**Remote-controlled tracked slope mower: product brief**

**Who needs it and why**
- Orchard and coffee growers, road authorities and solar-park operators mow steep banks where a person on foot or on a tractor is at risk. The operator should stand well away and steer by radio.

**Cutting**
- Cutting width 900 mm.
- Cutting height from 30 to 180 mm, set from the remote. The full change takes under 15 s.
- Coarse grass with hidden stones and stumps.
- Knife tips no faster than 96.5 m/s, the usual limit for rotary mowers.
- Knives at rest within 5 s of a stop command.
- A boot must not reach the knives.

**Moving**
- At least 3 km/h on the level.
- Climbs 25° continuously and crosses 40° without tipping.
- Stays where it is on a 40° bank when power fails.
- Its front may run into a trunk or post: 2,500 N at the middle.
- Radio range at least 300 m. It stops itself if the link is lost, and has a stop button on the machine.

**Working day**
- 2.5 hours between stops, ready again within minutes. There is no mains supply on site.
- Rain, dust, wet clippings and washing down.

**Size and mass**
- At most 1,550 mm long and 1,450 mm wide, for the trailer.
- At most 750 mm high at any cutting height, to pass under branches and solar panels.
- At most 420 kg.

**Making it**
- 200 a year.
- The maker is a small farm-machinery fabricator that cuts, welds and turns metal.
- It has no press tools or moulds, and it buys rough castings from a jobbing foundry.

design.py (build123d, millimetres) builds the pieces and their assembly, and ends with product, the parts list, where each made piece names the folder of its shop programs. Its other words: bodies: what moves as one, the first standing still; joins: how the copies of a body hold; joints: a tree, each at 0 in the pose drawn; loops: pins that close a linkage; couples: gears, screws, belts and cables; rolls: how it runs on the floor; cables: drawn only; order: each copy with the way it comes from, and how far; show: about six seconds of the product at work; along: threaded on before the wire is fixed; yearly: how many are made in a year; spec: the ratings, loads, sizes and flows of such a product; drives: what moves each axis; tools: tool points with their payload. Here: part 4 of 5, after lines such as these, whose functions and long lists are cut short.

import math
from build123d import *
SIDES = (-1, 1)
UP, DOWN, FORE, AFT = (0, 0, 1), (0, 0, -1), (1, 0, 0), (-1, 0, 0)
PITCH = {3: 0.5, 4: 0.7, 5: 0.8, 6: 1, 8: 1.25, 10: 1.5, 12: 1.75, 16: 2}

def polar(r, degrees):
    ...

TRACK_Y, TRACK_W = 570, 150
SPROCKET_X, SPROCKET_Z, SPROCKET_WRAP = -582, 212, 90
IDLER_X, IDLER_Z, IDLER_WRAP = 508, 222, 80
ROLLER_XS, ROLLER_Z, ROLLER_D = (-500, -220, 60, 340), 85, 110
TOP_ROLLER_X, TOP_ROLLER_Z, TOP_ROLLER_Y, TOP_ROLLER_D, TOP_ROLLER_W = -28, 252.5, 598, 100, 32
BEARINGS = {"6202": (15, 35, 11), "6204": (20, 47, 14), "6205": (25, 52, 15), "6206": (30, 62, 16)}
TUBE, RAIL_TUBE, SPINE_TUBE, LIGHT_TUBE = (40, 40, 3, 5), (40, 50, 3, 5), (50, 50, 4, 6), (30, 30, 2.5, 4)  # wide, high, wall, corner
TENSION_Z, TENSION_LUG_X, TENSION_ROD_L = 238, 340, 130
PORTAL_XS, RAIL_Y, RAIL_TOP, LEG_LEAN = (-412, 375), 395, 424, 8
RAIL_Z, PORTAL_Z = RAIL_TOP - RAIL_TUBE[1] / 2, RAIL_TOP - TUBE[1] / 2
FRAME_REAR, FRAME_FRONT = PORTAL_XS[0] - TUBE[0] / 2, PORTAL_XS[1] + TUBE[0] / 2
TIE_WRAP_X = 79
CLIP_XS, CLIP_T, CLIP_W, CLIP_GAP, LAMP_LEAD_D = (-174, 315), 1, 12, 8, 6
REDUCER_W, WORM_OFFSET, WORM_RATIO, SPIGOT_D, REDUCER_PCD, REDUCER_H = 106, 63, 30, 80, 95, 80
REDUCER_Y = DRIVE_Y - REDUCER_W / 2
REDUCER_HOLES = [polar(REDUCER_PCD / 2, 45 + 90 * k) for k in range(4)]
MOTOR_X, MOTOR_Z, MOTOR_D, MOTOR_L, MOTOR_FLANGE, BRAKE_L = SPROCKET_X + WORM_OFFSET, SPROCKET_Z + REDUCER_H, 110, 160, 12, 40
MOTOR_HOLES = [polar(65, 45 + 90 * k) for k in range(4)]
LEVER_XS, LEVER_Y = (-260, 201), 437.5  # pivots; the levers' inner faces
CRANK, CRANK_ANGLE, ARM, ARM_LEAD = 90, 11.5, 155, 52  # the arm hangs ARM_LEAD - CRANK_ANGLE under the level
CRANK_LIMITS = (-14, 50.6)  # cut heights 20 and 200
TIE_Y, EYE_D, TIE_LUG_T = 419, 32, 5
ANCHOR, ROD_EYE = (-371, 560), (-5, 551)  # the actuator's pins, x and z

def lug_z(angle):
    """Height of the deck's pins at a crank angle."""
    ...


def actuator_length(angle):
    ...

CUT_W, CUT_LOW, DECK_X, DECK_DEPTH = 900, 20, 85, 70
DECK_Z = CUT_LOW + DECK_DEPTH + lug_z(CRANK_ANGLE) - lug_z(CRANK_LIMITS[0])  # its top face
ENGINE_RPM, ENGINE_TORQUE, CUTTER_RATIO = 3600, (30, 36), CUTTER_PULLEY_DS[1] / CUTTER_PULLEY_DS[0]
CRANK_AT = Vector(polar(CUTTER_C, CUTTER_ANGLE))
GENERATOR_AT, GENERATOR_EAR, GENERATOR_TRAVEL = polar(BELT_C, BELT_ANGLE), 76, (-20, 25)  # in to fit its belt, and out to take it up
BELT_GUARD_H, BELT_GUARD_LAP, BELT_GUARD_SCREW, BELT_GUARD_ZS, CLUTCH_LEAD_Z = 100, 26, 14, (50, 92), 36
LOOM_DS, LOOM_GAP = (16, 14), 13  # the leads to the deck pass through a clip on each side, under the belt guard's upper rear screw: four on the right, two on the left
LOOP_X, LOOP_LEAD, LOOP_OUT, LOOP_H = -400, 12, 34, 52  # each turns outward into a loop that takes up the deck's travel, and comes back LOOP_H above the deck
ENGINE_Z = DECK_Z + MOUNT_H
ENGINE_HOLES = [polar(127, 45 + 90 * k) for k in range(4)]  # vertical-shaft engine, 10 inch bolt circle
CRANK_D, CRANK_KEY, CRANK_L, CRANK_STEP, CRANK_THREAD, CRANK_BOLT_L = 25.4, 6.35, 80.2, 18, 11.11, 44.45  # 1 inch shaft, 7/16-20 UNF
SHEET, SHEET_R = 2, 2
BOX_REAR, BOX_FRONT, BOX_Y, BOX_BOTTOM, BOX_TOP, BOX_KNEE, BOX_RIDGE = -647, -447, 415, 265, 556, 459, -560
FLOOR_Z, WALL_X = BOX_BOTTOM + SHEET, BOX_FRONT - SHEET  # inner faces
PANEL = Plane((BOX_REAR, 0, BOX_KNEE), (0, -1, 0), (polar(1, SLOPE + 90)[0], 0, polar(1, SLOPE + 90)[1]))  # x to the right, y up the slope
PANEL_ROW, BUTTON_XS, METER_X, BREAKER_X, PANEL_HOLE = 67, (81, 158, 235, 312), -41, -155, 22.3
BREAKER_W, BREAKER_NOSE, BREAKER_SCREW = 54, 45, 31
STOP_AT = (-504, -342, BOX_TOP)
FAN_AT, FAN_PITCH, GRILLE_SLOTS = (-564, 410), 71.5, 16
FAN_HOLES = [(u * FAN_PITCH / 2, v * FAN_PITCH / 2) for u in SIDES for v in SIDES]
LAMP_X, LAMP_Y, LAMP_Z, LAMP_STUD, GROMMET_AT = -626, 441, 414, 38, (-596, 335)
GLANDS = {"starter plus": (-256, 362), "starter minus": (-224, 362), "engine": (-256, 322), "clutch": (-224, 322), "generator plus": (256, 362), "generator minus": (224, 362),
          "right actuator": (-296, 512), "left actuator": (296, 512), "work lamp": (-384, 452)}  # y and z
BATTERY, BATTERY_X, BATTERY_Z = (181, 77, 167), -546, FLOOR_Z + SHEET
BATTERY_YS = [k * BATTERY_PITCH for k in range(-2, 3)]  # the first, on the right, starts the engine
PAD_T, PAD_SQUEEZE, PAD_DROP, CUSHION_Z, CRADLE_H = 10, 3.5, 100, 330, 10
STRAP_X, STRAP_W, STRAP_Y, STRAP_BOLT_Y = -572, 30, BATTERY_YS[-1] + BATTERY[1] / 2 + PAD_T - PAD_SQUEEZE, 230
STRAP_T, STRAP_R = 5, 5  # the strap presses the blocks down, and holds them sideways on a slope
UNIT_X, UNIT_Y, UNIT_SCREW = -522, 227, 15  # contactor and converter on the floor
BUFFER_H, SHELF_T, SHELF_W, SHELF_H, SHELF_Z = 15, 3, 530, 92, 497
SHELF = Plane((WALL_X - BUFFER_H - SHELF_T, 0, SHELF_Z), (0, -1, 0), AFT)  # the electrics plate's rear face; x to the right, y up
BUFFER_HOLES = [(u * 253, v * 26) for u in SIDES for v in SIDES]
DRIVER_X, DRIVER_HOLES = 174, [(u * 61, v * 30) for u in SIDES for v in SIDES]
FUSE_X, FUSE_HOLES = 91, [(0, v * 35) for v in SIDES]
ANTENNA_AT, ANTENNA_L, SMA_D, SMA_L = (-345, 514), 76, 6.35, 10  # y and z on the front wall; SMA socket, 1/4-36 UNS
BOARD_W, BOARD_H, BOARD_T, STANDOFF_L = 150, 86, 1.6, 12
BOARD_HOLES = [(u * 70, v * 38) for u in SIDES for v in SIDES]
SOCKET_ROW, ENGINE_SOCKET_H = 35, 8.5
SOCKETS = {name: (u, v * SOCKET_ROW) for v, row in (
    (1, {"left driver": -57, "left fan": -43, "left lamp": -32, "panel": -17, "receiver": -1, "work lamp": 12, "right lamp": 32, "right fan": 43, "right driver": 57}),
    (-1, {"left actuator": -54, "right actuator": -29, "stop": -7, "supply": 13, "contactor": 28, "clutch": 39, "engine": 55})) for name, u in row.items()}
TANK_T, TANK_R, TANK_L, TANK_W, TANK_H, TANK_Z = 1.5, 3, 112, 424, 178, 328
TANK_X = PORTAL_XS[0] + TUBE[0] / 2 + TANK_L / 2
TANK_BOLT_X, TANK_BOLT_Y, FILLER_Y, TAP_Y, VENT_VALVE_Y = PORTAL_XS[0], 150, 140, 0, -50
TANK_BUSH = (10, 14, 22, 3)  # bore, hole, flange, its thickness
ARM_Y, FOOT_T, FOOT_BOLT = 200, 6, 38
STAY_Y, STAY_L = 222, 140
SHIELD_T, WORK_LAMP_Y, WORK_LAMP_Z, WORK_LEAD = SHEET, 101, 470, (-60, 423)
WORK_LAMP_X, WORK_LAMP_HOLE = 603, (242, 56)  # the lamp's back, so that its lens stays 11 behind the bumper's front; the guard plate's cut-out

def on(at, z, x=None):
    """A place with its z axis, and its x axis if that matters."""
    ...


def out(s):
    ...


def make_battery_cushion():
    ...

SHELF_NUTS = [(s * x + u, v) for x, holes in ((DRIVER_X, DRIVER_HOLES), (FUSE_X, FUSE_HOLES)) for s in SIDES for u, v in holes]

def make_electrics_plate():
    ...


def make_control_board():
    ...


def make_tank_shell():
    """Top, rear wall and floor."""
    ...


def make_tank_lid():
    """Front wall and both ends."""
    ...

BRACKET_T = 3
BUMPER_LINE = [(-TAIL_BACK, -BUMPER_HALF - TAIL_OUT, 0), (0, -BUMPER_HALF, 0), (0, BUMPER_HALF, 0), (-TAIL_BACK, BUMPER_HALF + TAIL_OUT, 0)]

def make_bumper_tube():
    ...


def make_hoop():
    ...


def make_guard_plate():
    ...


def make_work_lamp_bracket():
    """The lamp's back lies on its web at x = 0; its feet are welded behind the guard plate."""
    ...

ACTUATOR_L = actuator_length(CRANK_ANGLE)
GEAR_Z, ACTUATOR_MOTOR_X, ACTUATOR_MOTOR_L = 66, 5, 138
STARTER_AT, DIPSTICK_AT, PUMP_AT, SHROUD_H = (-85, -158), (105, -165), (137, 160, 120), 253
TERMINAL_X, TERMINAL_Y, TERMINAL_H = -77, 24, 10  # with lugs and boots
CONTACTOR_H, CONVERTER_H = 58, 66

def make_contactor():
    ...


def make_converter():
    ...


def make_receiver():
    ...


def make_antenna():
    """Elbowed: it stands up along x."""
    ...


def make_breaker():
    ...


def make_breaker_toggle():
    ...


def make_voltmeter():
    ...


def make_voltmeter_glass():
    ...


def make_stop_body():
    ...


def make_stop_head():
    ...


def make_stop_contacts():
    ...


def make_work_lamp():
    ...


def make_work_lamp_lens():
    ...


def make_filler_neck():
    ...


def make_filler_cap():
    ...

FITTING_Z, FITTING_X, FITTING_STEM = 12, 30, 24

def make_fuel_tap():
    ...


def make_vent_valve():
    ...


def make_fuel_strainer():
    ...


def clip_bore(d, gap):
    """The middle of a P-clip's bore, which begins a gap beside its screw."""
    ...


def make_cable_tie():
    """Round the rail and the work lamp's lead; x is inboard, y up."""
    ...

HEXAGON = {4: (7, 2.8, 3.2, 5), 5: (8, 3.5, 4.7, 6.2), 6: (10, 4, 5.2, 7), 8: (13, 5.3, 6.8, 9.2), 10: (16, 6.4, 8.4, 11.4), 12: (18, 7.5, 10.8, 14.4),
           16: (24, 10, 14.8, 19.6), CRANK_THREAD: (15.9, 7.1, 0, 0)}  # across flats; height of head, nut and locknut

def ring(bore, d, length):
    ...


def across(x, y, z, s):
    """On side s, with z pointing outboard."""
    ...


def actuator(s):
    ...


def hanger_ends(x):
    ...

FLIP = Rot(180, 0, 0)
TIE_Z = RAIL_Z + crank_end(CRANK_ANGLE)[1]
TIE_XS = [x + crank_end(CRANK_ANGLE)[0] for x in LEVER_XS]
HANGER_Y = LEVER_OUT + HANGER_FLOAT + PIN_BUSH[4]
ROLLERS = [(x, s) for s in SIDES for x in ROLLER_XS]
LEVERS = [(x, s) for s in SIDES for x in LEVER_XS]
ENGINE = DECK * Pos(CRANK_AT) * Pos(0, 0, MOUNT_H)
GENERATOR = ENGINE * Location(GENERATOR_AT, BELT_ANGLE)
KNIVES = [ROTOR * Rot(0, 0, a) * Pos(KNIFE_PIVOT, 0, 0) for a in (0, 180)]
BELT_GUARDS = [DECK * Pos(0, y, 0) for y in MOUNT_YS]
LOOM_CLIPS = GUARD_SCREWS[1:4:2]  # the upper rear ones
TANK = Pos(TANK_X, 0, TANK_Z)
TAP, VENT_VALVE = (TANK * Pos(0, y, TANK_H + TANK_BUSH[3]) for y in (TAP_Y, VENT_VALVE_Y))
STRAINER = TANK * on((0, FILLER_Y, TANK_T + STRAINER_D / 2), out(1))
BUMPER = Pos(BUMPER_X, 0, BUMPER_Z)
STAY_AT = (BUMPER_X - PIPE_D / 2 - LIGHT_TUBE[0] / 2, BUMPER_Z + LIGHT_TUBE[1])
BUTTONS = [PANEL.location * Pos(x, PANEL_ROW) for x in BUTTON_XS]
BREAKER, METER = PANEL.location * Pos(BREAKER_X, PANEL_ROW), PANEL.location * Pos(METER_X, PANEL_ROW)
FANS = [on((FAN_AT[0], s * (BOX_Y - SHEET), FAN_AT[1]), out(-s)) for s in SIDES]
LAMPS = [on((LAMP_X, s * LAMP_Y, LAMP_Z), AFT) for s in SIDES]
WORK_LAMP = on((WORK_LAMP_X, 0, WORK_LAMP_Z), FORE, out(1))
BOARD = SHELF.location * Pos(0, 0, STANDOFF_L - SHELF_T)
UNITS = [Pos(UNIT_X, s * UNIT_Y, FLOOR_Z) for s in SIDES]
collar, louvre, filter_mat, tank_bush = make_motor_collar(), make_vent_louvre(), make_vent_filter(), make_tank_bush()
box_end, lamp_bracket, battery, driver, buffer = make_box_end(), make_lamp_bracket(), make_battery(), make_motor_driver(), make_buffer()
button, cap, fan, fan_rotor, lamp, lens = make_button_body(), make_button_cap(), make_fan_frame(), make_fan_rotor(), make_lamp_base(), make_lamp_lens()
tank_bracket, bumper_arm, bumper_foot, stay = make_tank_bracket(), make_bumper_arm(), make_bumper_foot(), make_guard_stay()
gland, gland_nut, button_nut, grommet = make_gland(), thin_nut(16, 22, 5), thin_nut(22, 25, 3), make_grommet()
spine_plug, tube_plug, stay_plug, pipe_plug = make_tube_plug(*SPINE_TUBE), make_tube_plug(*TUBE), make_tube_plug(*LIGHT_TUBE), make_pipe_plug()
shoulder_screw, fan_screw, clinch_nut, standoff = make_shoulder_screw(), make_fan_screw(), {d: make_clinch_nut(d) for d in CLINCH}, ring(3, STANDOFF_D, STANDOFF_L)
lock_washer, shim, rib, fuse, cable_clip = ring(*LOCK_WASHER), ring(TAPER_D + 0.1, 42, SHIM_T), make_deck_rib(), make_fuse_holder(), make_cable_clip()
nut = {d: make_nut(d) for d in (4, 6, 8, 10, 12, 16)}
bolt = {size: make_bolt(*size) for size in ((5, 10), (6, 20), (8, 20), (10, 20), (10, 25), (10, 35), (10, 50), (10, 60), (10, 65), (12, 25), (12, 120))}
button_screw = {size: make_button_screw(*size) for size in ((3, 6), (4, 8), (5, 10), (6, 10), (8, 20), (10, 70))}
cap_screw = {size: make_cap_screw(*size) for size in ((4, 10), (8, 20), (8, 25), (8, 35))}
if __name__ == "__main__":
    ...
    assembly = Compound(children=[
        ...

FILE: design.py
        on((WALL_X, 0, CUSHION_Z), AFT) * make_battery_cushion(),  # Battery cushion-1
        *[Pos(STRAP_X, s * STRAP_BOLT_Y, FLOOR_Z + STRAP_T) * bolt[6, 20] for s in SIDES],  # Strap bolt
        *[Pos(STRAP_X, s * STRAP_BOLT_Y, BOX_BOTTOM) * FLIP * nut[6] for s in SIDES],  # Strap nut
        UNITS[1] * make_contactor(),  # Contactor-1
        UNITS[0] * make_converter(),  # Converter-1
        *[place * Pos(0, u * UNIT_SCREW, -SHEET) * FLIP * button_screw[5, 10] for place in UNITS for u in SIDES],  # Unit screw
        SHELF.location * make_electrics_plate(),  # Electrics plate-1
        *[SHELF.location * Pos(*hole, -SHELF_T - BUFFER_H) * buffer for hole in BUFFER_HOLES],  # Rubber buffer
        *[SHELF.location * Pos(*hole, z) * turn * nut[4] for z, turn in ((0, Rot()), (-SHELF_T - BUFFER_H - SHEET, FLIP)) for hole in BUFFER_HOLES],  # Buffer nut
        *[SHELF.location * Rot(0, 0, 90 + 90 * s) * Pos(DRIVER_X, 0) * driver for s in SIDES],  # Motor driver
        SHELF.location * Pos(-FUSE_X, 0) * fuse,  # Main fuse-1
        SHELF.location * Pos(FUSE_X, 0) * fuse,  # Auxiliary fuse-1
        *[SHELF.location * Pos(*hole, 4) * cap_screw[4, 10] for hole in SHELF_NUTS],  # Plate screw
        *[SHELF.location * Pos(*hole, -SHELF_T) * FLIP * clinch_nut[4] for hole in SHELF_NUTS],  # Plate nut
        on((WALL_X, *ANTENNA_AT), AFT) * make_receiver(),  # Receiver-1
        on((BOX_FRONT, *ANTENNA_AT), FORE) * make_antenna(),  # Antenna-1
        *[SHELF.location * Pos(*hole, -SHELF_T) * standoff for hole in BOARD_HOLES],  # Board standoff
        BOARD * make_control_board(),  # Control board-1
        *[BOARD * Pos(*hole, BOARD_T) * button_screw[3, 6] for hole in BOARD_HOLES],  # Board screw
        *[on((BOX_FRONT, y, z), FORE, out(1)) * gland for y, z in GLANDS.values()],  # Gland
        *[on((WALL_X, y, z), AFT) * gland_nut for y, z in GLANDS.values()],  # Gland nut
        *[place * fan for place in FANS],  # Fan frame
        *[place * fan_rotor for place in FANS],  # Fan rotor
        *[place * Pos(*hole, -SHEET) * FLIP * fan_screw for place in FANS for hole in FAN_HOLES],  # Fan screw
        *[place * lamp for place in LAMPS],  # Lamp base
        LAMPS[0] * lens,  # Right lamp lens-1
        LAMPS[1] * lens,  # Left lamp lens-1
        *[place * Pos(u * LAMP_STUD, 0, -SHEET) * FLIP * nut[4] for place in LAMPS for u in SIDES],  # Lamp nut
        *[across(GROMMET_AT[0], BOX_Y, GROMMET_AT[1], s) * grommet for s in SIDES],  # Grommet
        BREAKER * make_breaker(),  # Breaker-1
        BREAKER * make_breaker_toggle(),  # Breaker toggle-1
        *[BREAKER * Pos(0, u * BREAKER_SCREW) * button_screw[4, 8] for u in SIDES],  # Breaker screw
        METER * make_voltmeter(),  # Voltmeter-1
        METER * make_voltmeter_glass(),  # Voltmeter glass-1
        *[place * button for place in BUTTONS],  # Button body
        BUTTONS[0] * cap,  # White button-1
        *[place * cap for place in BUTTONS[1:3]],  # Green button
        BUTTONS[3] * cap,  # Red button-1
        *[place * Pos(0, 0, -SHEET) * FLIP * button_nut for place in BUTTONS],  # Button nut
        Pos(STOP_AT) * make_stop_body(),  # Stop button body-1
        Pos(STOP_AT) * make_stop_head(),  # Stop button head-1
        Pos(STOP_AT) * Pos(0, 0, -SHEET) * FLIP * ring(22, 29, 6),  # Stop button nut-1
        Pos(STOP_AT) * make_stop_contacts(),  # Stop button contacts-1

        TANK * make_tank_shell(),  # Tank shell-1
        TANK * make_tank_lid(),  # Tank lid-1
        *[Pos(TANK_X - TANK_L / 2, s * TANK_BOLT_Y, RAIL_TOP) * tank_bracket for s in SIDES],  # Tank bracket
        TANK * Pos(0, FILLER_Y, TANK_H) * make_filler_neck(),  # Filler neck-1
        TANK * Pos(0, FILLER_Y, TANK_H) * make_filler_cap(),  # Filler cap-1
        *[place * Pos(0, 0, -TANK_BUSH[3]) * tank_bush for place in (TAP, VENT_VALVE)],  # Tank bush
        TAP * make_fuel_tap(),  # Fuel tap-1
        VENT_VALVE * make_vent_valve(),  # Vent valve-1
        STRAINER * make_fuel_strainer(),  # Fuel strainer-1
        *[Pos(TANK_BOLT_X, s * TANK_BOLT_Y, RAIL_TOP + BRACKET_T) * bolt[10, 60] for s in SIDES],  # Tank bolt
        *[Pos(TANK_BOLT_X, s * TANK_BOLT_Y, RAIL_TOP - TUBE[1]) * FLIP * nut[10] for s in SIDES],  # Tank nut

        BUMPER * make_bumper_tube(),  # Bumper tube-1
        BUMPER * make_hoop(),  # Hoop-1
        BUMPER * make_guard_plate(),  # Guard plate-1
        Pos(WORK_LAMP_X, 0, WORK_LAMP_Z) * make_work_lamp_bracket(),  # Work lamp bracket-1
        *[BUMPER * Pos(0, s * ARM_Y, 0) * bumper_arm for s in SIDES],  # Bumper arm
        *[Pos(FRAME_FRONT, s * ARM_Y, PORTAL_Z) * bumper_foot for s in SIDES],  # Bumper foot
        *[Pos(STAY_AT[0], s * STAY_Y, STAY_AT[1]) * stay for s in SIDES],  # Guard stay
        *[on((STAY_AT[0], s * STAY_Y + u * STAY_L / 2, STAY_AT[1]), out(u)) * stay_plug for s in SIDES for u in SIDES],  # Stay plug
        *[BUMPER * on(end, Vector(end) - Vector(bend), UP) * pipe_plug for end, bend in (BUMPER_LINE[:2], BUMPER_LINE[:1:-1])],  # Bumper plug
        *[on((FRAME_FRONT + FOOT_T, s * ARM_Y + u * FOOT_BOLT, PORTAL_Z), FORE) * bolt[10, 60] for s in SIDES for u in SIDES],  # Bumper bolt
        *[on((FRAME_FRONT - TUBE[0], s * ARM_Y + u * FOOT_BOLT, PORTAL_Z), AFT) * nut[10] for s in SIDES for u in SIDES],  # Bumper nut
        WORK_LAMP * make_work_lamp(),  # Work lamp-1
        WORK_LAMP * make_work_lamp_lens(),  # Work lamp lens-1
        *[WORK_LAMP * Pos(s * WORK_LAMP_Y, 0, -SHIELD_T) * FLIP * button_screw[6, 10] for s in SIDES],  # Work lamp screw
        BELT_GUARDS[0] * on((CRANK_AT.X, -SHEET_R - SHEET, CLUTCH_LEAD_Z), out(-1)) * grommet,  # Grommet-3
        on((TIE_WRAP_X, -RAIL_Y, RAIL_Z), FORE, out(1)) * make_cable_tie(),  # Cable tie-1
        *[Pos(x, -RAIL_Y, RAIL_TOP) * cable_clip for x in CLIP_XS],  # Cable clip
        *[Pos(x, s * RAIL_Y, RAIL_TOP + (2 * CLIP_T if s < 0 else 0)) * button_screw[5, 10] for s in SIDES for x in CLIP_XS],  # Rail screw
    ])


# ---------------------------------------------------------------- product

def copies(name, *numbers):
    return [f"{name}-{n}" for n in numbers]


def first(name, count):
    return copies(name, *range(1, count + 1))


def nth(name, k, size=2):
    """The k-th set of so many copies."""
    return copies(name, *range(size * (k - 1) + 1, size * k + 1))


def each(k, *names):
    return [f"{name}-{k}" for name in names]


def joined(how, ones, others):
    """Joins copy by copy; a single copy is joined to all the others."""
    return [[a, b, how] for a, b in zip(ones * (len(others) // len(ones) or 1), others * (len(ones) // len(others) or 1))]


def tapped(d, start, end, male=False, pitch=None):
    return {"male": male, "d": d, "pitch": pitch or PITCH[d], "from": list(start), "to": list(end)}


def made(material, finish, *names):
    return {name: {"folder": name.lower().replace(" ", "_"), "material": material, "finish": finish} for name in names}


def standard(size, *names):
    return {name: {"bought": size} for name in names}


def bought(name, material, finish, grams, *threads):
    return {"bought": name, "material": material, "finish": finish, "grams": grams, **({"threads": list(threads)} if threads else {})}


def put(what, way, travel):
    return {"put": [what] if isinstance(what, str) else what, "from": [round(c, 4) for c in way], "travel": travel}


def group(name, start, *steps):
    return {"group": name, "steps": [{"put": start}, *steps]}


def hinge(name, on, moves, at, axis=out(1), **more):
    return {"name": name, "type": "hinge", "on": on, "moves": moves, "at": list(at), "axis": list(axis), **more}


HANDS = ((1, -1, "right"), (2, 1, "left"))
CORNERS = [(k + 1, x, s, f"{'right' if s < 0 else 'left'} {'rear' if x < 0 else 'front'}") for k, (x, s) in enumerate(LEVERS)]
BLACK, ZINC = "#282a2d paint", "zinc steel"
ENGINE_NAME = "single-cylinder petrol engine 608 cc, 11.5 kW at 3600 rpm, vertical shaft 25.4, electric start 12 V"
REDUCER_NAME = "worm reducer size 63, 30:1, hollow output 25, oil bath"
MOTOR_NAME = "brushless motor 48 V 1.5 kW 3000 rpm with Hall sensors and 8 Nm spring brake"
ACTUATOR_NAME = "linear actuator 12 V, 3000 N, stroke 100, 8 mm/s, self-locking screw, Hall sensor, adjustable end switches, IP65"
GENERATOR_NAME = "generator 3 kW with rectifier and regulator, 54.6 V"
CLUTCH_NAME = "electromagnetic blade clutch with brake, 12 V 48 W, clutch 110 Nm, brake 10 Nm, bore 25.4, pulley SPA 106"
STOP_NAME, BUTTON_NAME = "emergency stop button 22 mm, head 40, 2 NC, 10 A, IP65", "push button 22 mm, 12 V 5 A, IP65"
BREAKER_NAME, METER_NAME = "DC circuit breaker and main switch, 2 poles, 100 A 125 V", "panel voltmeter 8 to 100 V with fused lead"
FAN_NAME, LAMP_NAME, WORK_LAMP_NAME = "fan 80 x 80 x 25, 12 V 6 W, IP55", "LED marker lamp 12 V 2 W, IP67", "LED work lamp 12 V 18 W, IP67"
TAPER_NAME = "taper roller bearing 32006, 30 x 55 x 17"
VENT_NAME = "snap-in louvred vent with filter mat, cut-out 200 x 60, IP54"

PIECES = {
    **made("mild steel S235", BLACK, "Track beam", "Spine", "Outrigger", "Leg", "Rear cross member", "Front cross member", "Rail", "Crush sleeve", "Pivot boss",
           "Box bearer", "Rear guard", "Box tab", "Fork shank", "Tie tube", "Tie eye", "Tie lug", "Guide bracket", "Guide socket", "Deck beam", "Flap strip", "Engine mount",
           "Bumper arm", "Guard stay", "Tank bracket", "Spindle pad", "Jack lug"),
    **made("structural steel S355", BLACK, "Actuator post", "Drive plate", "Roller post", "Tension lug", "Fork base", "Fork cheek", "Lever", "Hanger", "Deck shell", "Deck rib",
           "Short deck rib", "Nose cheek", "Deck lug", "Drive gusset", "Bumper tube", "Hoop", "Bumper foot"),
    **made("wear steel 450 HB", BLACK, "Knife carrier"),
    **made("structural steel S355", ZINC, "End washer"),
    **made("steel DC01", BLACK, "Box tray", "Box end", "Lamp bracket", "Box cover", "Battery cradle"),
    **made("mild steel S235", BLACK, "Battery strap"),
    **made("steel DC01", BLACK, "Tank shell", "Tank lid", "Guard plate", "Work lamp bracket", "Right belt guard", "Left belt guard", "Right motor pan", "Left motor pan"),
    **made("galvanised steel DX51D", ZINC, "Guide shim"),
    **made("aluminium 5052-H32", "aluminium", "Electrics plate"),
    **made("steel C45", ZINC, "Roller sleeve", "Top sleeve", "Idler sleeve", "Lever stub", "Blade hub", "Cross shaft"),
    **made("alloy steel 42CrMo4", ZINC, "Tie pin", "Hanger pin"),
    **made("steel C45", "chrome", "Guide bar"),
    **made("alloy steel 42CrMo4", "blackened steel", "Drive shaft", "Spindle", "Knife bolt"),
    **made("wear steel 450 HB", "blackened steel", "Knife"),
    **made("ductile iron", ZINC, "Sprocket", "Idler"),
    **made("cast iron", BLACK, "Axle housing", "Spindle housing"),
    **made("PA6", "#e9e2bd plastic", "Top roller"),
    **made("PA6", "black plastic", "Bottom roller"),
    **made("rubber NR", "black rubber", "Flap"),
    **made("foam", "black rubber", "Motor collar"),
    **made("FR4", "green", "Control board"),

    **{f"{wheel} bearing {race}": bought("sealed ball bearing {}-{}, {} x {} x {}".format(size, kind, *BEARINGS[size]), "bearing steel 100Cr6", "ground steel", grams)
       for wheel, size, kind, weights in (("Roller", "6204", "2RS", (34, 72)), ("Top", "6202", "2RS", (14, 31)),
                                          ("Idler", "6205", "2RS C3", (42, 86)), ("Spindle", "6206", "2RS C3", (66, 134)))  # C3 clearance where both rings are pressed into metal
       for race, grams in zip(("inner", "outer"), weights)},
    # Bolts are class 8.8. Those with neither locknut nor lock washer take thread locker.
    **standard("ISO4017 M5x10", "Belt guard screw"),
    **standard("ISO4017 M6x20", "Strap bolt", "Flap screw"),
    **standard("ISO4017 M8x20", "Floor bolt", "Tab bolt"),
    **standard("ISO4017 M10x20", "Generator bolt"),
    **standard("ISO4017 M10x25", "Shaft bolt", "Pulley bolt", "Mount bolt", "Engine bolt", "Spindle bolt", "Carrier bolt"),
    **standard("ISO4017 M10x35", "Hanger bolt", "Clutch pin"),
    **standard("ISO4017 M10x50", "Top roller bolt"),
    **standard("ISO4017 M10x60", "Bumper bolt", "Tank bolt"),
    **standard("ISO4017 M10x65", "Tie bolt"),
    **standard("ISO4017 M12x25", "Guide bar bolt"),
    **standard("ISO4017 M12x120", "Roller bolt", "Idler bolt", "Jack screw"),
    **standard("ISO4762 M4x10", "Plate screw"),
    **standard("ISO4762 M8x20", "Spindle housing screw"),
    **standard("ISO4762 M8x25", "Motor screw"),
    **standard("ISO4762 M8x35", "Housing screw"),
    **standard("ISO7380 M3x6", "Board screw"),
    **standard("ISO7380 M4x8", "Breaker screw"),
    **standard("ISO7380 M5x10", "Unit screw", "Rail screw"),  # the left rail's screws only blank its holes
    **standard("ISO7380 M6x10", "Cover screw", "Work lamp screw"),
    **standard("ISO7380 M8x20", "Lever screw"),
    **standard("ISO7380 M10x70", "Guide screw"),
    **standard("TAPPING 5.5x13", "Fan screw"),
    **standard("ISO10511 M4", "Buffer nut", "Lamp nut"),
    **standard("ISO7040 M6", "Strap nut", "Flap nut"),
    **standard("ISO7040 M8", "Actuator nut", "Floor nut", "Tab nut"),
    **standard("ISO7040 M10", "Tie nut", "Guide nut", "Mount nut", "Clutch pin nut", "Bumper nut", "Tank nut"),
    **standard("ISO7040 M12", "Roller nut", "Idler nut"),
    **standard("ISO4032 M12", "Jack nut"),
    **standard("ISO4032 M16", "Tension nut"),
    **standard(f"ROD M16x{TENSION_ROD_L}", "Tension rod"),
    **standard("ISO7089 M10", "Top roller washer", "Guide washer", "Generator washer", "Mount washer"),
    **standard("ISO7089 M16", "Knife washer"),
    **standard("CLINCH M4", "Plate nut"),
    **standard("CLINCH M6", "Cover nut"),
    **standard(f"STANDOFF M3x{STANDOFF_L}", "Board standoff"),
    "Lever washer": bought("large or penny washer ISO7093 M8, 24 x 2, zinc steel", "steel", ZINC, 6.2),
    "Knife nut": bought("high locknut ISO 7040 M16, class 10", "alloy steel", ZINC, 38, tapped(16, (0, 0, 0), (0, 0, HEXAGON[16][3]))),
    "Shaft circlip": {**bought("shaft circlip DIN 471 30 x 1.5, groove 28.6 x 1.6", "spring steel", "blackened spring steel", 3.2), "flexible": True},
    "Roller tolerance ring": bought("corrugated tolerance ring 47 x 14, for a 49 bore", "stainless spring steel 301", "stainless steel", 5),
    "Top tolerance ring": bought("corrugated tolerance ring 35 x 11, for a 37 bore", "stainless spring steel 301", "stainless steel", 3),
    **dict.fromkeys(("Lock washer", "Engine lock washer", "Spindle lock washer", "Carrier lock washer"), bought("wedge lock washer M10, DIN 25201, 10.7 x 16.6 x 2.5", "spring steel", ZINC, 2.2)),
    "Bearing shim": bought("shim rings 30 x 42, steel, DIN 988, a pack of 2 mm", "steel DC01", "steel", 10.5),
    "Actuator pin": bought("shoulder screw 10 x 40, M8, ISO 7379, 12.9", "alloy steel", "steel", 38.9, tapped(8, (0, 0, 0), (0, 0, -13), male=True)),
    "Crank bolt": bought("hexagon bolt 7/16-20 UNF x 1 3/4 in, grade 8", "alloy steel", ZINC, 46, tapped(CRANK_THREAD, (0, 0, 0), (0, 0, -CRANK_BOLT_L), True, 1.27)),
    "Reducer key": bought("parallel key DIN6885 A 8 x 7 x 50, steel C45", "steel C45", "steel", 21),
    "Sprocket key": bought("parallel key DIN6885 A 8 x 7 x 40, steel C45", "steel C45", "steel", 17),
    "Spindle key": bought("parallel key DIN6885 A 8 x 7 x 25, steel C45", "steel C45", "steel", 10),
    "Crank key": bought("parallel key 6.35 x 6.35 x 56, steel C45", "steel C45", "steel", 17),
    "Axle bearing cup": bought(TAPER_NAME, "bearing steel 100Cr6", "ground steel", 56),
    "Axle bearing cone": bought(TAPER_NAME, "bearing steel 100Cr6", "ground steel", 114),
    "Axle seal": bought("shaft seal 40 x 55 x 7, double lip, NBR", "rubber NBR", "black rubber", 14),
    "Pivot bush": bought("flanged sintered bush 20 x 26 x 20, flange 32 x 3", "sintered bronze", "bronze", 34),
    **dict.fromkeys(("Tie bush", "Hanger bush"), bought("flanged sintered bush 16 x 22 x 16, flange 28 x 3", "sintered bronze", "bronze", 23.6)),
    "Guide bush": bought("flanged composite bush 25 x 28 x 16.5, flange 35", "mild steel strip with sintered bronze and PTFE lining", "tin-plated steel", 19.4),
    "Spine plug": bought("ribbed tube plug 50 x 50", "LDPE", "black plastic", 12),
    "Outrigger plug": bought("ribbed tube plug 40 x 40", "LDPE", "black plastic", 8),
    "Stay plug": bought("ribbed tube plug 30 x 30", "LDPE", "black plastic", 5),
    "Bumper plug": bought("ribbed tube plug, round 33.7", "LDPE", "black plastic", 5),
    "Cable tie": {**bought("cable tie 4.8 x 250", "PA6", "black plastic", 1.6), "flexible": True},
    "Cable clip": bought("P-clip for 6 mm cable, hole 5.5", "PA6", "black plastic", 0.8),
    **{f"{name} lead clip": bought(f"PVC-coated steel P-clip for a {d} mm bundle, hole 5.5", "steel DC01", "black plastic", 6) for name, d in zip(("Engine", "Generator"), LOOM_DS)},
    "Track": bought("rubber track 150 x 60 x 47 with steel cords and drive bars", "rubber NR", "#26282a rubber", 19000),
    "Reducer case": bought(REDUCER_NAME, "aluminium A380", "#4a4f55 paint", 3600,
                           *[tapped(8, (x, s * REDUCER_W / 2, z), (x, s * (REDUCER_W / 2 - 18), z)) for s in SIDES for x, z in REDUCER_HOLES],
                           *[tapped(8, (WORM_OFFSET + x, y, REDUCER_H), (WORM_OFFSET + x, y, REDUCER_H - MOTOR_FLANGE)) for x, y in MOTOR_HOLES]),
    "Worm wheel": bought(REDUCER_NAME, "phosphor bronze", "steel", 2100),
    "Worm": bought(REDUCER_NAME, "case-hardening steel 16MnCr5", "steel", 500),
    "Motor case": bought(MOTOR_NAME, "aluminium A380", BLACK, 1500),
    "Motor stator": bought(MOTOR_NAME, "electrical steel M270-35A", "copper", 3400),
    "Motor Hall sensors": bought(MOTOR_NAME, "FR4", "green plastic", 10),
    "Motor rotor": bought(MOTOR_NAME, "steel C45", "steel", 2100),
    "Motor brake": bought(MOTOR_NAME, "mild steel S235", BLACK, 1400),
    "Actuator clevis": bought(ACTUATOR_NAME, "aluminium A380", "aluminium", 160),
    "Actuator drive": bought(ACTUATOR_NAME, "aluminium A380", "#18191b paint", 1500),
    "Actuator tube": bought(ACTUATOR_NAME, "aluminium 6063-T6", "aluminium", 420),
    "Actuator rod": bought(ACTUATOR_NAME, "stainless steel 304", "stainless steel", 420),
    "Engine block": bought(ENGINE_NAME, "aluminium A380", "#55585c paint", 23000, *[tapped(10, (*hole, 0), (*hole, 26)) for hole in ENGINE_HOLES]),
    "Engine shroud": bought(ENGINE_NAME, "PP", "#1b1c1e plastic", 2200),
    "Engine screen": bought(ENGINE_NAME, "PP", "#1b1c1e plastic", 300),
    "Engine silencer": bought(ENGINE_NAME, "steel DC01", "blackened steel", 1900),
    "Engine starter": bought(ENGINE_NAME, "mild steel S235", BLACK, 1900),
    "Engine oil filter": bought(ENGINE_NAME, "steel DC01", BLACK, 250),
    "Engine dipstick": bought(ENGINE_NAME, "PA6", "yellow plastic", 30),
    "Crankshaft": bought(ENGINE_NAME, "ductile iron", "steel", 12400, tapped(CRANK_THREAD, (0, 0, -CRANK_L), (0, 0, 32 - CRANK_L), pitch=1.27)),
    "Generator case": bought(GENERATOR_NAME, "aluminium A380", "aluminium", 5200, *[tapped(10, (0, u * GENERATOR_EAR, 0), (0, u * GENERATOR_EAR, 14)) for u in SIDES]),
    "Generator rotor": bought(GENERATOR_NAME, "steel C45", "steel", 3400, tapped(10, (0, 0, -CRANK_STEP - 43), (0, 0, -CRANK_STEP - 21))),
    "Engine pulley": bought("V-belt pulley SPA 125, one groove, bore 25.4 with keyway", "cast iron", "blackened steel", 1500),
    "Generator pulley": bought("V-belt pulley SPA 100, one groove, bore 19 with keyway", "cast iron", "blackened steel", 1250),
    "V-belt": bought("cogged V-belt AX34", "rubber CR", "black rubber", 100),
    "Spindle pulley": bought("V-belt pulley SPA 190, one groove, bore 30 with keyway", "cast iron", "blackened steel", 2700),
    "Cutter belt": bought("cogged aramid V-belt XPA 832", "rubber CR", "black rubber", 100),
    "Clutch rotor": bought(CLUTCH_NAME, "mild steel S235", "steel", 900),
    "Clutch pulley": bought(CLUTCH_NAME, "mild steel S235", ZINC, 1300),
    "Clutch field": bought(CLUTCH_NAME, "mild steel S235", BLACK, 1700),
    "Battery": bought("sealed lead-acid battery 12 V 20 Ah, 181 x 77 x 167", "ABS", "#2a2c30 plastic", 6000),
    **{name: bought("self-adhesive EPDM foam strip 30 x 10", "foam", "black rubber", grams) for name, grams in (("Battery pad", 24), ("Battery cushion", 16))},
    "Motor driver": bought("potted brushless motor driver 48 V, 35 A rated, 70 A peak, with speed ramp and brake output, IP65", "aluminium 6063-T6", "aluminium", 620),
    "Contactor": bought("main contactor 48 V 150 A, coil 12 V, with precharge resistor", "PA6-GF30", "black plastic", 320, *[tapped(5, (0, u * UNIT_SCREW, 0), (0, u * UNIT_SCREW, 12)) for u in SIDES]),
    "Converter": bought("potted DC converter 48 V to 13.8 V, 10 A, with input fuse", "aluminium A380", "aluminium", 300, *[tapped(5, (0, u * UNIT_SCREW, 0), (0, u * UNIT_SCREW, 12)) for u in SIDES]),
    "Main fuse": bought("fuse holder with strip fuse 125 A 80 V", "PA6-GF30", "black plastic", 60),
    "Auxiliary fuse": bought("fuse holder with strip fuse 30 A 80 V", "PA6-GF30", "black plastic", 60),
    "Receiver": bought("radio receiver 2.4 GHz, 10 channels, 5 V, 500 m, fail-safe", "ABS", "black plastic", 18, tapped(SMA_D, (0, 0, -SHEET), (0, 0, -SMA_L), True, 0.706)),
    "Antenna": bought("elbowed whip antenna 2.4 GHz, SMA with swivel nut, IP67", "TPE", "black rubber", 10, tapped(SMA_D, (0, 0, 0), (0, 0, SMA_L), pitch=0.706)),
    "Rubber buffer": bought("rubber buffer 15 x 15, two studs M4", "rubber NR", "black rubber", 7,
                            tapped(4, (0, 0, 0), (0, 0, -10), male=True), tapped(4, (0, 0, BUFFER_H), (0, 0, BUFFER_H + 10), male=True)),
    "Gland": bought("cable gland M16 x 1.5, cable 5 to 10, IP68", "PA6", "black plastic", 7, tapped(16, (0, 0, 0), (0, 0, -8), True, 1.5)),
    "Gland nut": bought("gland lock nut M16 x 1.5", "PA6", "black plastic", 1.3, tapped(16, (0, 0, 0), (0, 0, 5), pitch=1.5)),
    "Grommet": bought("rubber grommet, hole 12, bore 8", "rubber EPDM", "black rubber", 1),
    "Fan frame": bought(FAN_NAME, "PBT-GF30", "black plastic", 50),
    "Fan rotor": bought(FAN_NAME, "PBT-GF30", "black plastic", 35),
    "Vent louvre": bought(VENT_NAME, "ABS", "black plastic", 70),
    "Vent filter": bought(VENT_NAME, "felt", "grey", 4),
    "Lamp base": bought(LAMP_NAME, "ABS", "black plastic", 30, *[tapped(4, (u * LAMP_STUD, 0, 0), (u * LAMP_STUD, 0, -10), male=True) for u in SIDES]),
    "Right lamp lens": bought(LAMP_NAME, "PC", "#f39a12 plastic", 15),
    "Left lamp lens": bought(LAMP_NAME, "PC", "#cfd2cf plastic", 15),
    "Work lamp": bought(WORK_LAMP_NAME, "aluminium A380", BLACK, 520, *[tapped(6, (s * WORK_LAMP_Y, 0, 0), (s * WORK_LAMP_Y, 0, 12)) for s in SIDES]),
    "Work lamp lens": bought(WORK_LAMP_NAME, "PC", "clear", 28),
    "Breaker": bought(BREAKER_NAME, "PA6", "#e4e4e0 plastic", 290, *[tapped(4, (0, u * BREAKER_SCREW, -SHEET), (0, u * BREAKER_SCREW, -SHEET - 10)) for u in SIDES]),
    "Breaker toggle": bought(BREAKER_NAME, "PA6", "#c0281e plastic", 5),
    "Voltmeter": bought(METER_NAME, "ABS", "black plastic", 18),
    "Voltmeter glass": bought(METER_NAME, "PC", "#6d7377 plastic", 1),
    "Button body": bought(BUTTON_NAME, "stainless steel 304", "stainless steel", 32, tapped(22, (0, 0, 0), (0, 0, -16), True, 1)),
    "White button": bought(BUTTON_NAME, "PC", "#e8e8e8 plastic", 1),
    "Green button": bought(BUTTON_NAME, "PC", "#19a58a plastic", 1),
    "Red button": bought(BUTTON_NAME, "PC", "#d8362a plastic", 1),
    "Button nut": bought("panel nut M22 x 1", "brass C360", "nickel", 4, tapped(22, (0, 0, 0), (0, 0, 3), pitch=1)),
    "Stop button body": bought(STOP_NAME, "zinc", "chrome", 35, tapped(22, (0, 0, 0), (0, 0, -13), True, 1)),
    "Stop button head": bought(STOP_NAME, "PA6", "#d42222 plastic", 20),
    "Stop button nut": bought("panel ring nut M22 x 1", "PA6", "black plastic", 2, tapped(22, (0, 0, 0), (0, 0, 6), pitch=1)),
    "Stop button contacts": bought("clip-on contact block 2 NC, 10 A, for a 22 mm stop button", "PA6", "black plastic", 28),
    "Filler neck": bought("weld-on filler neck 40, thread M44 x 3", "mild steel S235", BLACK, 50, tapped(44, (0, 0, 10), (0, 0, 24), True, 3)),
    "Filler cap": bought("sealed fuel cap M44 x 3 with NBR gasket", "acetal (POM)", "black plastic", 35, tapped(44, (0, 0, 10), (0, 0, 24), pitch=3)),
    "Tank bush": bought("fuel tank bush for a 14 mm hole, bore 10", "rubber NBR", "black rubber", 2),
    "Fuel tap": bought("push-in fuel tap, elbow, with a 7 mm hose tail at each end", "acetal (POM)", "black plastic", 14),
    "Vent valve": bought("push-in roll-over tank vent, lets air in and no fuel out, 7 mm hose tail", "acetal (POM)", "black plastic", 18),
    "Fuel strainer": bought("weighted fuel strainer for a 7 mm hose", "brass C360", "brass", 60),
}

BODIES = {
    "frame": ["Track beam-1"],
    **{f"{hand} sprocket": each(k, "Drive shaft", "Reducer key", "Sprocket key", "Sprocket", "Worm wheel", "Bearing shim", "Shaft circlip", "End washer", "Lock washer", "Shaft bolt")
       + nth("Axle bearing cone", k) for k, _, hand in HANDS},
    **{f"{hand} motor rotor": each(k, "Worm", "Motor rotor") for k, _, hand in HANDS},
    **{f"{hand} idler": each(k, "Idler") + nth("Idler bearing outer", k) for k, _, hand in HANDS},
    **{f"{hand} top roller": each(k, "Top roller") + nth("Top tolerance ring", k) + nth("Top bearing outer", k) for k, _, hand in HANDS},
    **{f"roller {k}": each(k, "Bottom roller") + nth("Roller tolerance ring", k) + nth("Roller bearing outer", k) for k in range(1, len(ROLLERS) + 1)},
    **{name: [shaft for shaft in shafts] + [copy for k in levers for copy in each(k, "Lever", "Lever washer", "Lever screw", "Tie pin", "Tie bolt", "Tie nut")
                                            + each(2 * k - 1, "Hanger pin", "Hanger bolt")]
       for name, shafts, levers in (("rear levers", ["Cross shaft-1"], (1, 3)), ("right front lever", ["Lever stub-1"], (2,)), ("left front lever", ["Lever stub-2"], (4,)))},
    **{f"{hand} tie": each(k, "Tie tube") + nth("Tie eye", k) + nth("Tie lug", k) + nth("Tie bush", k, 4) + each(2 * k, "Actuator pin", "Actuator nut") for k, _, hand in HANDS},
    **{f"{hand} actuator": each(k, "Actuator clevis", "Actuator drive", "Actuator tube") + each(2 * k - 1, "Actuator pin", "Actuator nut") for k, _, hand in HANDS},
    **{f"{hand} rod": each(k, "Actuator rod") for k, _, hand in HANDS},
    **{f"{corner} hanger": each(k, "Hanger") + nth("Hanger bush", k) for k, _, _, corner in CORNERS},
    "deck": each(1, "Deck shell", "Spindle pad", "Spindle housing", "Jack lug", "Jack screw", "Jack nut", "Engine mount", "Right belt guard", "Left belt guard", "Engine block", "Engine shroud",
                 "Engine screen", "Engine silencer", "Engine starter", "Engine oil filter", "Engine dipstick", "Generator case", "V-belt", "Cutter belt", "Clutch field", "Clutch pin", "Clutch pin nut",
                 "Engine lead clip", "Generator lead clip")
    + [copy for count, names in ((2, ("Nose cheek", "Deck beam", "Deck rib", "Short deck rib", "Guide socket", "Guide bar", "Guide bar bolt", "Generator washer", "Generator bolt", "Spindle bearing outer")),
                                 (4, ("Deck lug", "Flap", "Flap strip", "Mount bolt", "Mount washer", "Mount nut", "Engine lock washer", "Engine bolt", "Spindle housing screw")),
                                 (8, ("Belt guard screw",)), (12, ("Flap screw", "Flap nut"))) for name in names for copy in first(name, count)]
    + copies("Hanger pin", 2, 4, 6, 8) + copies("Hanger bolt", 2, 4, 6, 8) + ["Grommet-3"],
    "cutter": each(1, "Spindle", "Spindle pulley", "Blade hub", "Knife carrier") + copies("End washer", 5, 6) + first("Carrier bolt", 4) + first("Carrier lock washer", 4)
    + [copy for k in (1, 2) for copy in each(k, "Spindle bearing inner", "Spindle key", "Spindle lock washer", "Spindle bolt", "Knife bolt", "Knife washer", "Knife nut")],
    **{f"knife {k}": each(k, "Knife") for k in (1, 2)},
    "crank": each(1, "Crankshaft", "Crank key", "Engine pulley", "Clutch rotor", "Clutch pulley", "Crank bolt") + ["End washer-4"],  # with the clutch engaged
    "generator rotor": each(1, "Generator rotor", "Generator pulley", "Pulley bolt") + ["End washer-3", "Lock washer-3"],
}

JOINS = [
    *[join for k, _, hand in HANDS for join in [
        *joined("weld", each(k, "Track beam"), [f"Spine-{k}", f"Outrigger-{2 * k - 1}"]),
        *joined("weld", each(k, "Spine"), nth("Outrigger", k) + each(k, "Roller post", "Tension lug")),
        *joined("weld", nth("Leg", k), nth("Outrigger", k)),
        *joined("weld", nth("Leg", k), ["Rear cross member-1", "Front cross member-1"]),
        *joined("weld", each(k, "Rail"), nth("Leg", k) + nth("Crush sleeve", k) + nth("Pivot boss", k) + each(k, "Actuator post") + ["Rear cross member-1", "Front cross member-1"]),
        *joined("weld", each(k, "Drive plate"), [f"Outrigger-{2 * k - 1}", "Box bearer-1", "Rear guard-1"]),
        *joined("weld", each(k, "Drive gusset"), each(k, "Drive plate", "Track beam")),
        *joined("weld", each(k, "Box tab"), [f"Leg-{2 * k - 1}"]),
        *joined("weld", each(k, "Fork base"), each(k, "Fork shank") + nth("Fork cheek", k)),
        *joined("weld", each(k, "Tie tube"), nth("Tie eye", k) + nth("Tie lug", k)),
        *joined("weld", each(k, "Box end"), ["Box tray-1", f"Lamp bracket-{k}"]),
        *joined("weld", each(1, f"{hand.title()} motor pan"), ["Box tray-1", f"Box end-{k}"]),  # stitched, and the seams sealed before coating
        *joined("glue", each(1, f"{hand.title()} motor pan"), each(k, "Motor collar")),
        *joined("snap", ["Box tray-1"], each(k, "Vent louvre")),
        *joined("weld", each(k, "Bumper arm"), ["Bumper tube-1", f"Bumper foot-{k}"]),
        *joined("weld", each(k, "Guard stay"), ["Hoop-1"]),
        *joined("weld", each(k, "Guide socket"), each(k, "Deck rib", "Short deck rib")),
        *joined("press", each(k, "Axle housing"), nth("Axle bearing cup", k) + each(k, "Axle seal")),
        *joined("press", each(k, "Drive shaft"), nth("Axle bearing cone", k)),
        *joined("press", each(k, "Idler"), nth("Idler bearing outer", k)),
        *joined("press", each(k, "Top roller"), nth("Top tolerance ring", k)),
        *joined("press", nth("Top tolerance ring", k), nth("Top bearing outer", k)),
        *joined("press", each(k, "Top sleeve"), nth("Top bearing inner", k)),
        *joined("press", each(k, "Guide bracket"), nth("Guide bush", k)),
        *joined("press", each(k, "Guard stay"), nth("Stay plug", k)),  # the plugs' ribs are 1 oversize and fold back; drawn at the tube's bore
        *joined("press", each(k, "Spine", "Bumper plug"), [f"Spine plug-{k}", "Bumper tube-1"]),
        *joined("press", each(k, "Outrigger plug"), [f"Outrigger-{2 * k}"]),
    ]],
    *joined("weld", ["Front cross member-1"], nth("Crush sleeve", 2, 4)),
    *joined("weld", ["Rear cross member-1"], nth("Crush sleeve", 5)),
    *joined("press", first("Idler sleeve", 4), first("Idler bearing inner", 4)),
    *joined("press", first("Roller sleeve", 16), first("Roller bearing inner", 16)),

    *[join for k in range(1, len(ROLLERS) + 1) for join in joined("press", each(k, "Bottom roller"), nth("Roller tolerance ring", k))],
    *joined("press", first("Roller tolerance ring", 16), first("Roller bearing outer", 16)),
    *[join for k, _, _, _ in CORNERS for name, bush in (("Pivot boss", "Pivot bush"), ("Tie eye", "Tie bush"), ("Hanger", "Hanger bush")) for join in joined("press", each(k, name), nth(bush, k))],
    *joined("weld", ["Deck shell-1"], ["Spindle pad-1", "Jack lug-1", *copies("Deck lug", 2, 3, 4),
                                       *[copy for k in (1, 2) for copy in each(k, "Nose cheek", "Deck beam", "Guide socket", "Deck rib", "Short deck rib")]]),
    *joined("weld", ["Deck beam-1"], copies("Deck lug", 1, 3) + first("Deck rib", 2)),
    *joined("weld", ["Deck beam-2"], copies("Deck lug", 2, 4) + first("Short deck rib", 2) + ["Spindle pad-1"]),
    *joined("press", ["Spindle housing-1"], first("Spindle bearing outer", 2)),
    *joined("press", ["Spindle-1"], first("Spindle bearing inner", 2)),
    *joined("weld", ["Tank shell-1"], ["Tank lid-1", *first("Tank bracket", 2)]),
    ["Box tray-1", "Battery cradle-1", "weld"],
    ["Tank shell-1", "Filler neck-1", "weld"],
    *joined("press", first("Tank bush", 2), ["Fuel tap-1", "Vent valve-1"]),
    ["Tank shell-1", "Fuel strainer-1", "rests"],  # on its hose it rolls to whichever corner is lowest
    *joined("weld", ["Hoop-1"], ["Bumper tube-1", "Guard plate-1"]),
    ["Guard plate-1", "Bumper tube-1", "weld"],
    ["Guard plate-1", "Work lamp bracket-1", "weld"],
    *joined("press", ["Box tray-1"], first("Cover nut", 6)),
    *joined("press", ["Electrics plate-1"], first("Board standoff", 4) + first("Plate nut", len(SHELF_NUTS))),
    ["Box tray-1", "Receiver-1", "glue"],  # on double-sided foam tape
    ["Battery strap-1", "Battery pad-1", "glue"],
    ["Box tray-1", "Battery cushion-1", "glue"],
    ["Box cover-1", "Voltmeter-1", "snap"],
    ["Voltmeter-1", "Voltmeter glass-1", "glue"],
    ["Stop button body-1", "Stop button contacts-1", "snap"],
    ["Rail-1", "Cable tie-1", "tie"],
]

LIFT = [lug_z(angle) - lug_z(CRANK_ANGLE) for angle in CRANK_LIMITS]
STROKE = [actuator_length(angle) - ACTUATOR_L for angle in CRANK_LIMITS]
ROD_WAY = Vector(ROD_EYE[0] - ANCHOR[0], 0, ROD_EYE[1] - ANCHOR[1]).normalized()

# Set with a spanner and then fast, so listed as fixed: the idler forks (25 back, 20 out), the engine mount and the generator
JOINTS = [
    *[joint for _, s, hand in HANDS for joint in (
        hinge(f"{hand} track", "frame", f"{hand} sprocket", (SPROCKET_X, s * TRACK_Y, SPROCKET_Z)),
        hinge(f"{hand} motor", "frame", f"{hand} motor rotor", (MOTOR_X, s * REDUCER_Y, MOTOR_Z), UP),
        hinge(f"{hand} idler", "frame", f"{hand} idler", (IDLER_X, s * TRACK_Y, IDLER_Z)),
        hinge(f"{hand} top roller", "frame", f"{hand} top roller", (TOP_ROLLER_X, s * TOP_ROLLER_Y, TOP_ROLLER_Z)))],
    *[hinge(f"roller {k + 1}", "frame", f"roller {k + 1}", (x, s * TRACK_Y, ROLLER_Z)) for k, (x, s) in enumerate(ROLLERS)],
    hinge("rear levers", "frame", "rear levers", (LEVER_XS[0], 0, RAIL_Z)),
    *[joint for _, s, hand in HANDS for joint in (
        hinge(f"{hand} front lever", "frame", f"{hand} front lever", (LEVER_XS[1], s * LEVER_Y, RAIL_Z)),
        hinge(f"{hand} tie", "rear levers", f"{hand} tie", (TIE_XS[0], s * TIE_Y, TIE_Z)),
        hinge(f"{hand} actuator", "frame", f"{hand} actuator", (ANCHOR[0], s * TIE_Y, ANCHOR[1])),
        {"name": f"{hand} lift", "type": "slide", "on": f"{hand} actuator", "moves": f"{hand} rod", "at": [ROD_EYE[0], s * TIE_Y, ROD_EYE[1]], "axis": list(ROD_WAY), "range": STROKE})],
    *[hinge(f"{corner} hanger", "rear levers" if x < 0 else f"{corner} lever", f"{corner} hanger", (hanger_ends(x)[0][0], s * HANGER_Y, hanger_ends(x)[0][1])) for _, x, s, corner in CORNERS],
    {"name": "deck", "type": "slide", "on": "frame", "moves": "deck", "at": [0, 0, RAIL_Z], "axis": list(UP), "range": LIFT},
    hinge("cutter", "deck", "cutter", (DECK_X, 0, DECK_Z), UP),
    hinge("engine", "deck", "crank", ENGINE.position, UP),
    hinge("generator", "deck", "generator rotor", GENERATOR.position, UP),
    *[hinge(f"knife {k + 1}", "cutter", f"knife {k + 1}", place.position, UP, holds_by="load") for k, place in enumerate(KNIVES)],  # they swing freely, and the spin holds them out
]

LOOPS = [
    *[{"between": [f"{hand} tie", f"{hand} front lever"], "at": [TIE_XS[1], s * TIE_Y, TIE_Z], "axis": out(1)} for _, s, hand in HANDS],
    *[{"between": [f"{hand} rod", f"{hand} tie"], "at": [ROD_EYE[0], s * TIE_Y, ROD_EYE[1]], "axis": out(1)} for _, s, hand in HANDS],
    *[{"between": [f"{corner} hanger", "deck"], "at": [hanger_ends(x)[1][0], s * HANGER_Y, hanger_ends(x)[1][1]], "axis": out(1)} for _, x, s, corner in CORNERS],
]

COUPLES = [
    *[{"follows": f"{hand} motor", "drive": f"{hand} track", "ratio": WORM_RATIO, "between": each(k, "Worm", "Worm wheel"), "unit": True} for k, _, hand in HANDS],
    *[{"follows": joint, "drive": f"{hand} track", "between": [wheel, f"Sprocket-{k}"], "belt": f"Track-{k}"} for k, _, hand in HANDS
      for joint, wheel in ((f"{hand} idler", f"Idler-{k}"), (f"{hand} top roller", f"Top roller-{k}"),
                           *[(f"roller {n}", f"Bottom roller-{n}") for n in range(4 * k - 3, 4 * k + 1)])],
    {"follows": "engine", "drive": "cutter", "between": ["Clutch pulley-1", "Spindle pulley-1"], "belt": "Cutter belt-1"},
    {"follows": "generator", "drive": "engine", "between": ["Generator pulley-1", "Engine pulley-1"], "belt": "V-belt-1"},
]

CUTTER_TORQUE = [round(0.96 * CUTTER_RATIO * torque) for torque in ENGINE_TORQUE]  # the belt loses 4%; the clutch's brake stops the knives in 4 s
DRIVES = [
    *[{"joint": f"{hand} track", "by": each(k, "Motor stator", "Motor rotor"), "rated": 107, "peak": 215, "speed": 600, "brake": True} for k, _, hand in HANDS],
    *[{"joint": f"{hand} lift", "by": each(k, "Actuator tube", "Actuator rod"), "rated": 3000, "peak": 3600, "speed": 8, "brake": True} for k, _, hand in HANDS],
    {"joint": "cutter", "by": ["Engine block-1", "Crankshaft-1"], "rated": CUTTER_TORQUE[0], "peak": CUTTER_TORQUE[1], "speed": round(6 * ENGINE_RPM / CUTTER_RATIO), "brake": True},
]


def cable(d, colour, corners, *moving):
    """Straight runs with round bends. Corners on the frame come first; a moving body's follow after a free loop."""
    through = []
    for body, spots in (("frame", corners), *([(moving[0], moving[1:])] if moving else [])):
        points = [Vector(spot) for spot in spots]
        ways = [(b - a).normalized() for a, b in zip(points, points[1:])]
        marks = [(points[0], ways[0])]
        for corner, before, after in zip(points[1:], ways, ways[1:]):
            back = 3.4 * d * math.tan(math.radians(before.get_angle(after)) / 2)
            marks += [(corner - before * back, before), (corner + after * back, after)]
        through += [[body, [round(c, 2) for c in at], [round(c, 3) for c in way]] for at, way in marks + [(points[-1], ways[-1])]]
    return {"d": d, "finish": f"{colour} rubber", "through": through}


POST_X, POST_Z = BATTERY_X + TERMINAL_X, BATTERY_Z + BATTERY[2] + TERMINAL_H
PLUS, MINUS = ([(POST_X, y + u * TERMINAL_Y, POST_Z) for y in BATTERY_YS] for u in (1, -1))
CONTACTOR_IN, CONTACTOR_OUT = ((UNIT_X, UNIT_Y + u * 13, FLOOR_Z + CONTACTOR_H + 10) for u in SIDES)
POLE_48, POLE_12, POLE_END, FUSE_IN, FUSE_OUT = BREAKER_X - 13, BREAKER_X + 13, 25, SHELF_Z - 17, SHELF_Z + 19  # in at a pole's upper stud, out at its lower
DRIVER_SIDE, DRIVER_FACE, FUSE_FACE, MOTOR_BOX_Y = DRIVER_X + 55, SHELF.origin.X - 21, SHELF.origin.X - 26, REDUCER_Y - 20


def from_socket(name, lane, height=0):
    """A lead leaves its plug on the board and reaches its lane behind the drivers."""
    at = (BOARD * Pos(*SOCKETS[name], BOARD_T + height)).position
    return [at, (lane, at.Y, at.Z)]


def via(name, inside, outside):
    return [(x, *GLANDS[name]) for x in (inside, outside)]


def under_panel(x, v, depth):
    return PANEL.from_local_coords((x, PANEL_ROW + v, -depth))


def slack(x, s):
    """A lead to the cover hangs in a loop behind the motor on side s, so that the cover can be lifted off and laid beside the box."""
    return [(x, s * y, z) for y, z in ((260, 445), (260, 315), (315, 315), (315, 445))]


def into_loop(name, inside):
    """A lead to the deck leaves its gland and turns away from the tank. It hangs free from the gland to its clip."""
    y, z = GLANDS[name]
    return [*via(name, inside, LOOP_X), (LOOP_X + LOOP_LEAD, y + math.copysign(LOOP_OUT, y), z)]


def onto_deck(s, d, angle, top):
    """From its loop a lead turns up through the clip on side s, and rises in front of the cross shaft. It lies against the clip's bore, at an angle from forward."""
    bore = LOOM_DS[s > 0]
    place = Vector(polar((bore - d) / 2, angle))
    x, y, _ = (LOOM_CLIPS[s > 0] * Pos(clip_bore(bore, LOOM_GAP))).position + place
    wide, low = LOOP_OUT + 2 * place.X, DECK_Z + LOOP_H + 2 * s * place.Y  # the front leads swing round the rear ones, and the inner turn under the outer
    return "deck", (x, y + s * wide, low), (x, y, low), (x, y, top)


def on_engine(x, y, z):
    return ENGINE.position + Vector(x, y, z)


def hose_tail(fitting):
    return [(fitting * Pos(FITTING_X + reach, 0, FITTING_Z)).position for reach in (0, 30)]


def side_cables(s, hand):
    def at(x, y, z):
        return (x, s * y, z)

    top, motor_end = SHELF_Z + SOCKET_ROW, (actuator(s) * Pos(ACTUATOR_MOTOR_X, 0, GEAR_Z)).position
    yield cable(10, "orange", [at(DRIVER_FACE, DRIVER_SIDE, 505), at(DRIVER_FACE, 268, 505), at(-566, 258, 505), at(-578, 258, 412), at(-578, MOTOR_BOX_Y, 412)])  # phases
    yield cable(5, "grey", [at(DRIVER_FACE, DRIVER_SIDE, 520), at(DRIVER_FACE, 272, 520), at(-574, 272, 520), at(-600, 272, 470), at(-580, 272, 390), at(-580, MOTOR_BOX_Y, 390)])  # Hall sensors
    yield cable(4, "black", [at(DRIVER_FACE, DRIVER_SIDE, 533), at(DRIVER_FACE, 284, 533), at(-504, 296, 515), at(-504, 296, MOTOR_Z + MOTOR_L + BRAKE_L)])  # brake
    yield cable(4, "grey", [*from_socket(f"{hand} driver", -498), at(-498, DRIVER_X - 55, top)])
    yield cable(3, "black", [*from_socket(f"{hand} fan", -526), at(-526, 390, top), at(-530, 390, FAN_AT[1] + 40)])
    yield cable(4, "black", [*from_socket(f"{hand} lamp", -533), at(-533, 372, top), at(GROMMET_AT[0], 372, 480), at(GROMMET_AT[0], 372, GROMMET_AT[1]),
                             at(GROMMET_AT[0], LAMP_Y, GROMMET_AT[1]), at(GROMMET_AT[0], LAMP_Y, LAMP_Z), at(LAMP_X, LAMP_Y, LAMP_Z)])
    yield cable(7, "black", [*from_socket(f"{hand} actuator", -520), at(-520, 205, SHELF_Z - SOCKET_ROW), at(-540, 250, 490), *via(f"{hand} actuator", -540, -415)],
                f"{hand} actuator", at(motor_end.X, TIE_Y - ACTUATOR_MOTOR_L - 10, motor_end.Z), at(motor_end.X, TIE_Y - ACTUATOR_MOTOR_L, motor_end.Z))


RECTIFIER = GENERATOR.position + Vector(-66, 28, 32)  # between its two studs
SOLENOID = on_engine(STARTER_AT[0] - 55, STARTER_AT[1], 105)
PUMP_INLET, CLEANER_INLET = on_engine(*PUMP_AT) + Vector(0, 22), on_engine(105, 185, 200)

# Rails. 48 V, 70 A rated and 140 A peak: batteries 2 to 5 in series, floated by the generator's regulator at 54.6 V (55 A); 125 A fuse, the breaker's first pole (100 A),
#   contactor (150 A, precharged), 16 mm2. Each driver (35 A, 70 A peak) ramps its motor's speed, feeds it by an orange three-core, reads its Hall sensors by a grey five-core
#   and lifts its brake by a two-core.
# 12 V, 19 A: battery 1, charged by the converter (10 A), which also joins the two rails' minus. It feeds the starter (150 A, 16 mm2) and, by a 30 A fuse, the breaker's second
#   pole and 4 mm2, the control board, whose four branches have their own fuses.
#   Lift (10 A): an H-bridge for each actuator (5 A, five cores with its Hall sensor). The processor holds the two within 0.5 mm, and stops both when either passes its current.
#   Safe (10 A): relays for the contactor's coil, the blade clutch (4 A), the starter solenoid and the ignition.
#   Lamps (3 A): one relay. Fans and logic (3 A): the two fans run with the board.
# 5 V, 0.3 A: the board's regulator, for the processor, the receiver (three cores), the four panel buttons (five), the actuators' sensors and the drivers' command inputs (four).
# The stop button's two contacts (four cores) open the lift and the safe branch themselves: the contactor drops, the track brakes close, the lift halts, the clutch lets go,
#   its brake stops the knives and the ignition is earthed. When the radio link is lost, the processor drops the same relays;
#   a separate watchdog timer on the board drops them if the processor hangs.
CABLES = [
    *[cable(7, "red", [PLUS[k], MINUS[k + 1]]) for k in (1, 2, 3)],
    cable(7, "red", [PLUS[4], (-606, 120, POST_Z), (-595, FUSE_X, FUSE_IN), (FUSE_FACE, FUSE_X, FUSE_IN)]),  # not yet fused, so it crosses high above the battery strap
    cable(7, "red", [(FUSE_FACE, FUSE_X, FUSE_OUT), (-535, FUSE_X, FUSE_OUT), (-548, 200, 478), *slack(-627, 1),
                     under_panel(POLE_48 - 80, POLE_END, 43.5), under_panel(POLE_48, POLE_END, 43.5)]),
    cable(7, "red", [under_panel(POLE_48, -POLE_END, 43.5), under_panel(POLE_48 - 38, -POLE_END, 43.5), *slack(-636, 1),
                     (-600, 228, 445), (UNIT_X, CONTACTOR_IN[1], 385), CONTACTOR_IN]),
    cable(7, "red", [CONTACTOR_OUT, (*CONTACTOR_OUT[:2], 390), (DRIVER_FACE, 258, 425), (DRIVER_FACE, 258, 466), (DRIVER_FACE, DRIVER_SIDE, 466)]),
    cable(7, "red", [CONTACTOR_OUT, (-558, CONTACTOR_OUT[1], 385), (-558, 232, 455), (-558, -258, 455), (DRIVER_FACE, -258, 466), (DRIVER_FACE, -DRIVER_SIDE, 466)]),
    cable(7, "black", [MINUS[1], (-545, MINUS[1][1], POST_Z + 22), (-545, -190, 486), (-545, -258, 486), (DRIVER_FACE, -258, 486), (DRIVER_FACE, -DRIVER_SIDE, 486)]),
    cable(7, "black", [MINUS[1], (-572, -70, POST_Z + 12), (-572, 215, POST_Z + 12), (-545, 258, 486), (DRIVER_FACE, 258, 486), (DRIVER_FACE, DRIVER_SIDE, 486)]),
    cable(7, "red", [CONTACTOR_IN, (-500, GLANDS["generator minus"][0] + 16, 352), *into_loop("generator plus", -480)],
          *onto_deck(1, 7, 90, RECTIFIER.Z), (RECTIFIER.X + 5, 256, RECTIFIER.Z), RECTIFIER + Vector(5, 0)),
    cable(7, "black", [MINUS[1], (-597, -70, POST_Z - 2), (-597, GLANDS["generator minus"][0] - 14, POST_Z - 2), *into_loop("generator minus", -560)],
          *onto_deck(1, 7, -90, RECTIFIER.Z), (RECTIFIER.X - 5, 224, RECTIFIER.Z), RECTIFIER - Vector(5, 0)),
    cable(3.5, "red", [CONTACTOR_IN, (-540, 207, 360), (-540, 207, 441), (-535, -207, 441), (UNIT_X, -UNIT_Y + 13, 400), (UNIT_X, -UNIT_Y + 13, FLOOR_Z + CONVERTER_H + 10)]),
    cable(3.5, "black", [MINUS[1], (-600, MINUS[1][1], POST_Z + 6), (-600, -210, POST_Z + 6), (-600, -230, 315), (UNIT_X - 22, -230, 315)]),
    cable(3.5, "red", [(UNIT_X, -UNIT_Y - 13, FLOOR_Z + CONVERTER_H + 10), (UNIT_X, -UNIT_Y - 13, 430), (-516, -200, 497), (-516, -FUSE_X - 7, FUSE_OUT), (FUSE_FACE, -FUSE_X - 7, FUSE_OUT)]),
    cable(3.5, "black", [MINUS[0], (POST_X, -242, POST_Z), (POST_X, -242, 305), (UNIT_X - 22, -242, 305)]),
    cable(8, "red", [PLUS[0], (-603, -140, POST_Z - 2), (-603, -238, POST_Z - 2), *into_loop("starter plus", -550)],  # not fused, so it keeps off the battery strap
          *onto_deck(-1, 8, -45, SOLENOID.Z), SOLENOID),
    cable(8, "black", [MINUS[0], (-610, -224, POST_Z + 6), *into_loop("starter minus", -575)],
          *onto_deck(-1, 8, 135, ENGINE_Z + 30), (-226, -140, ENGINE_Z + 30), on_engine(-125, -40, 30)),
    cable(4, "red", [PLUS[0], (-600, -120, 468), (-540, -FUSE_X, FUSE_IN), (FUSE_FACE, -FUSE_X, FUSE_IN)]),
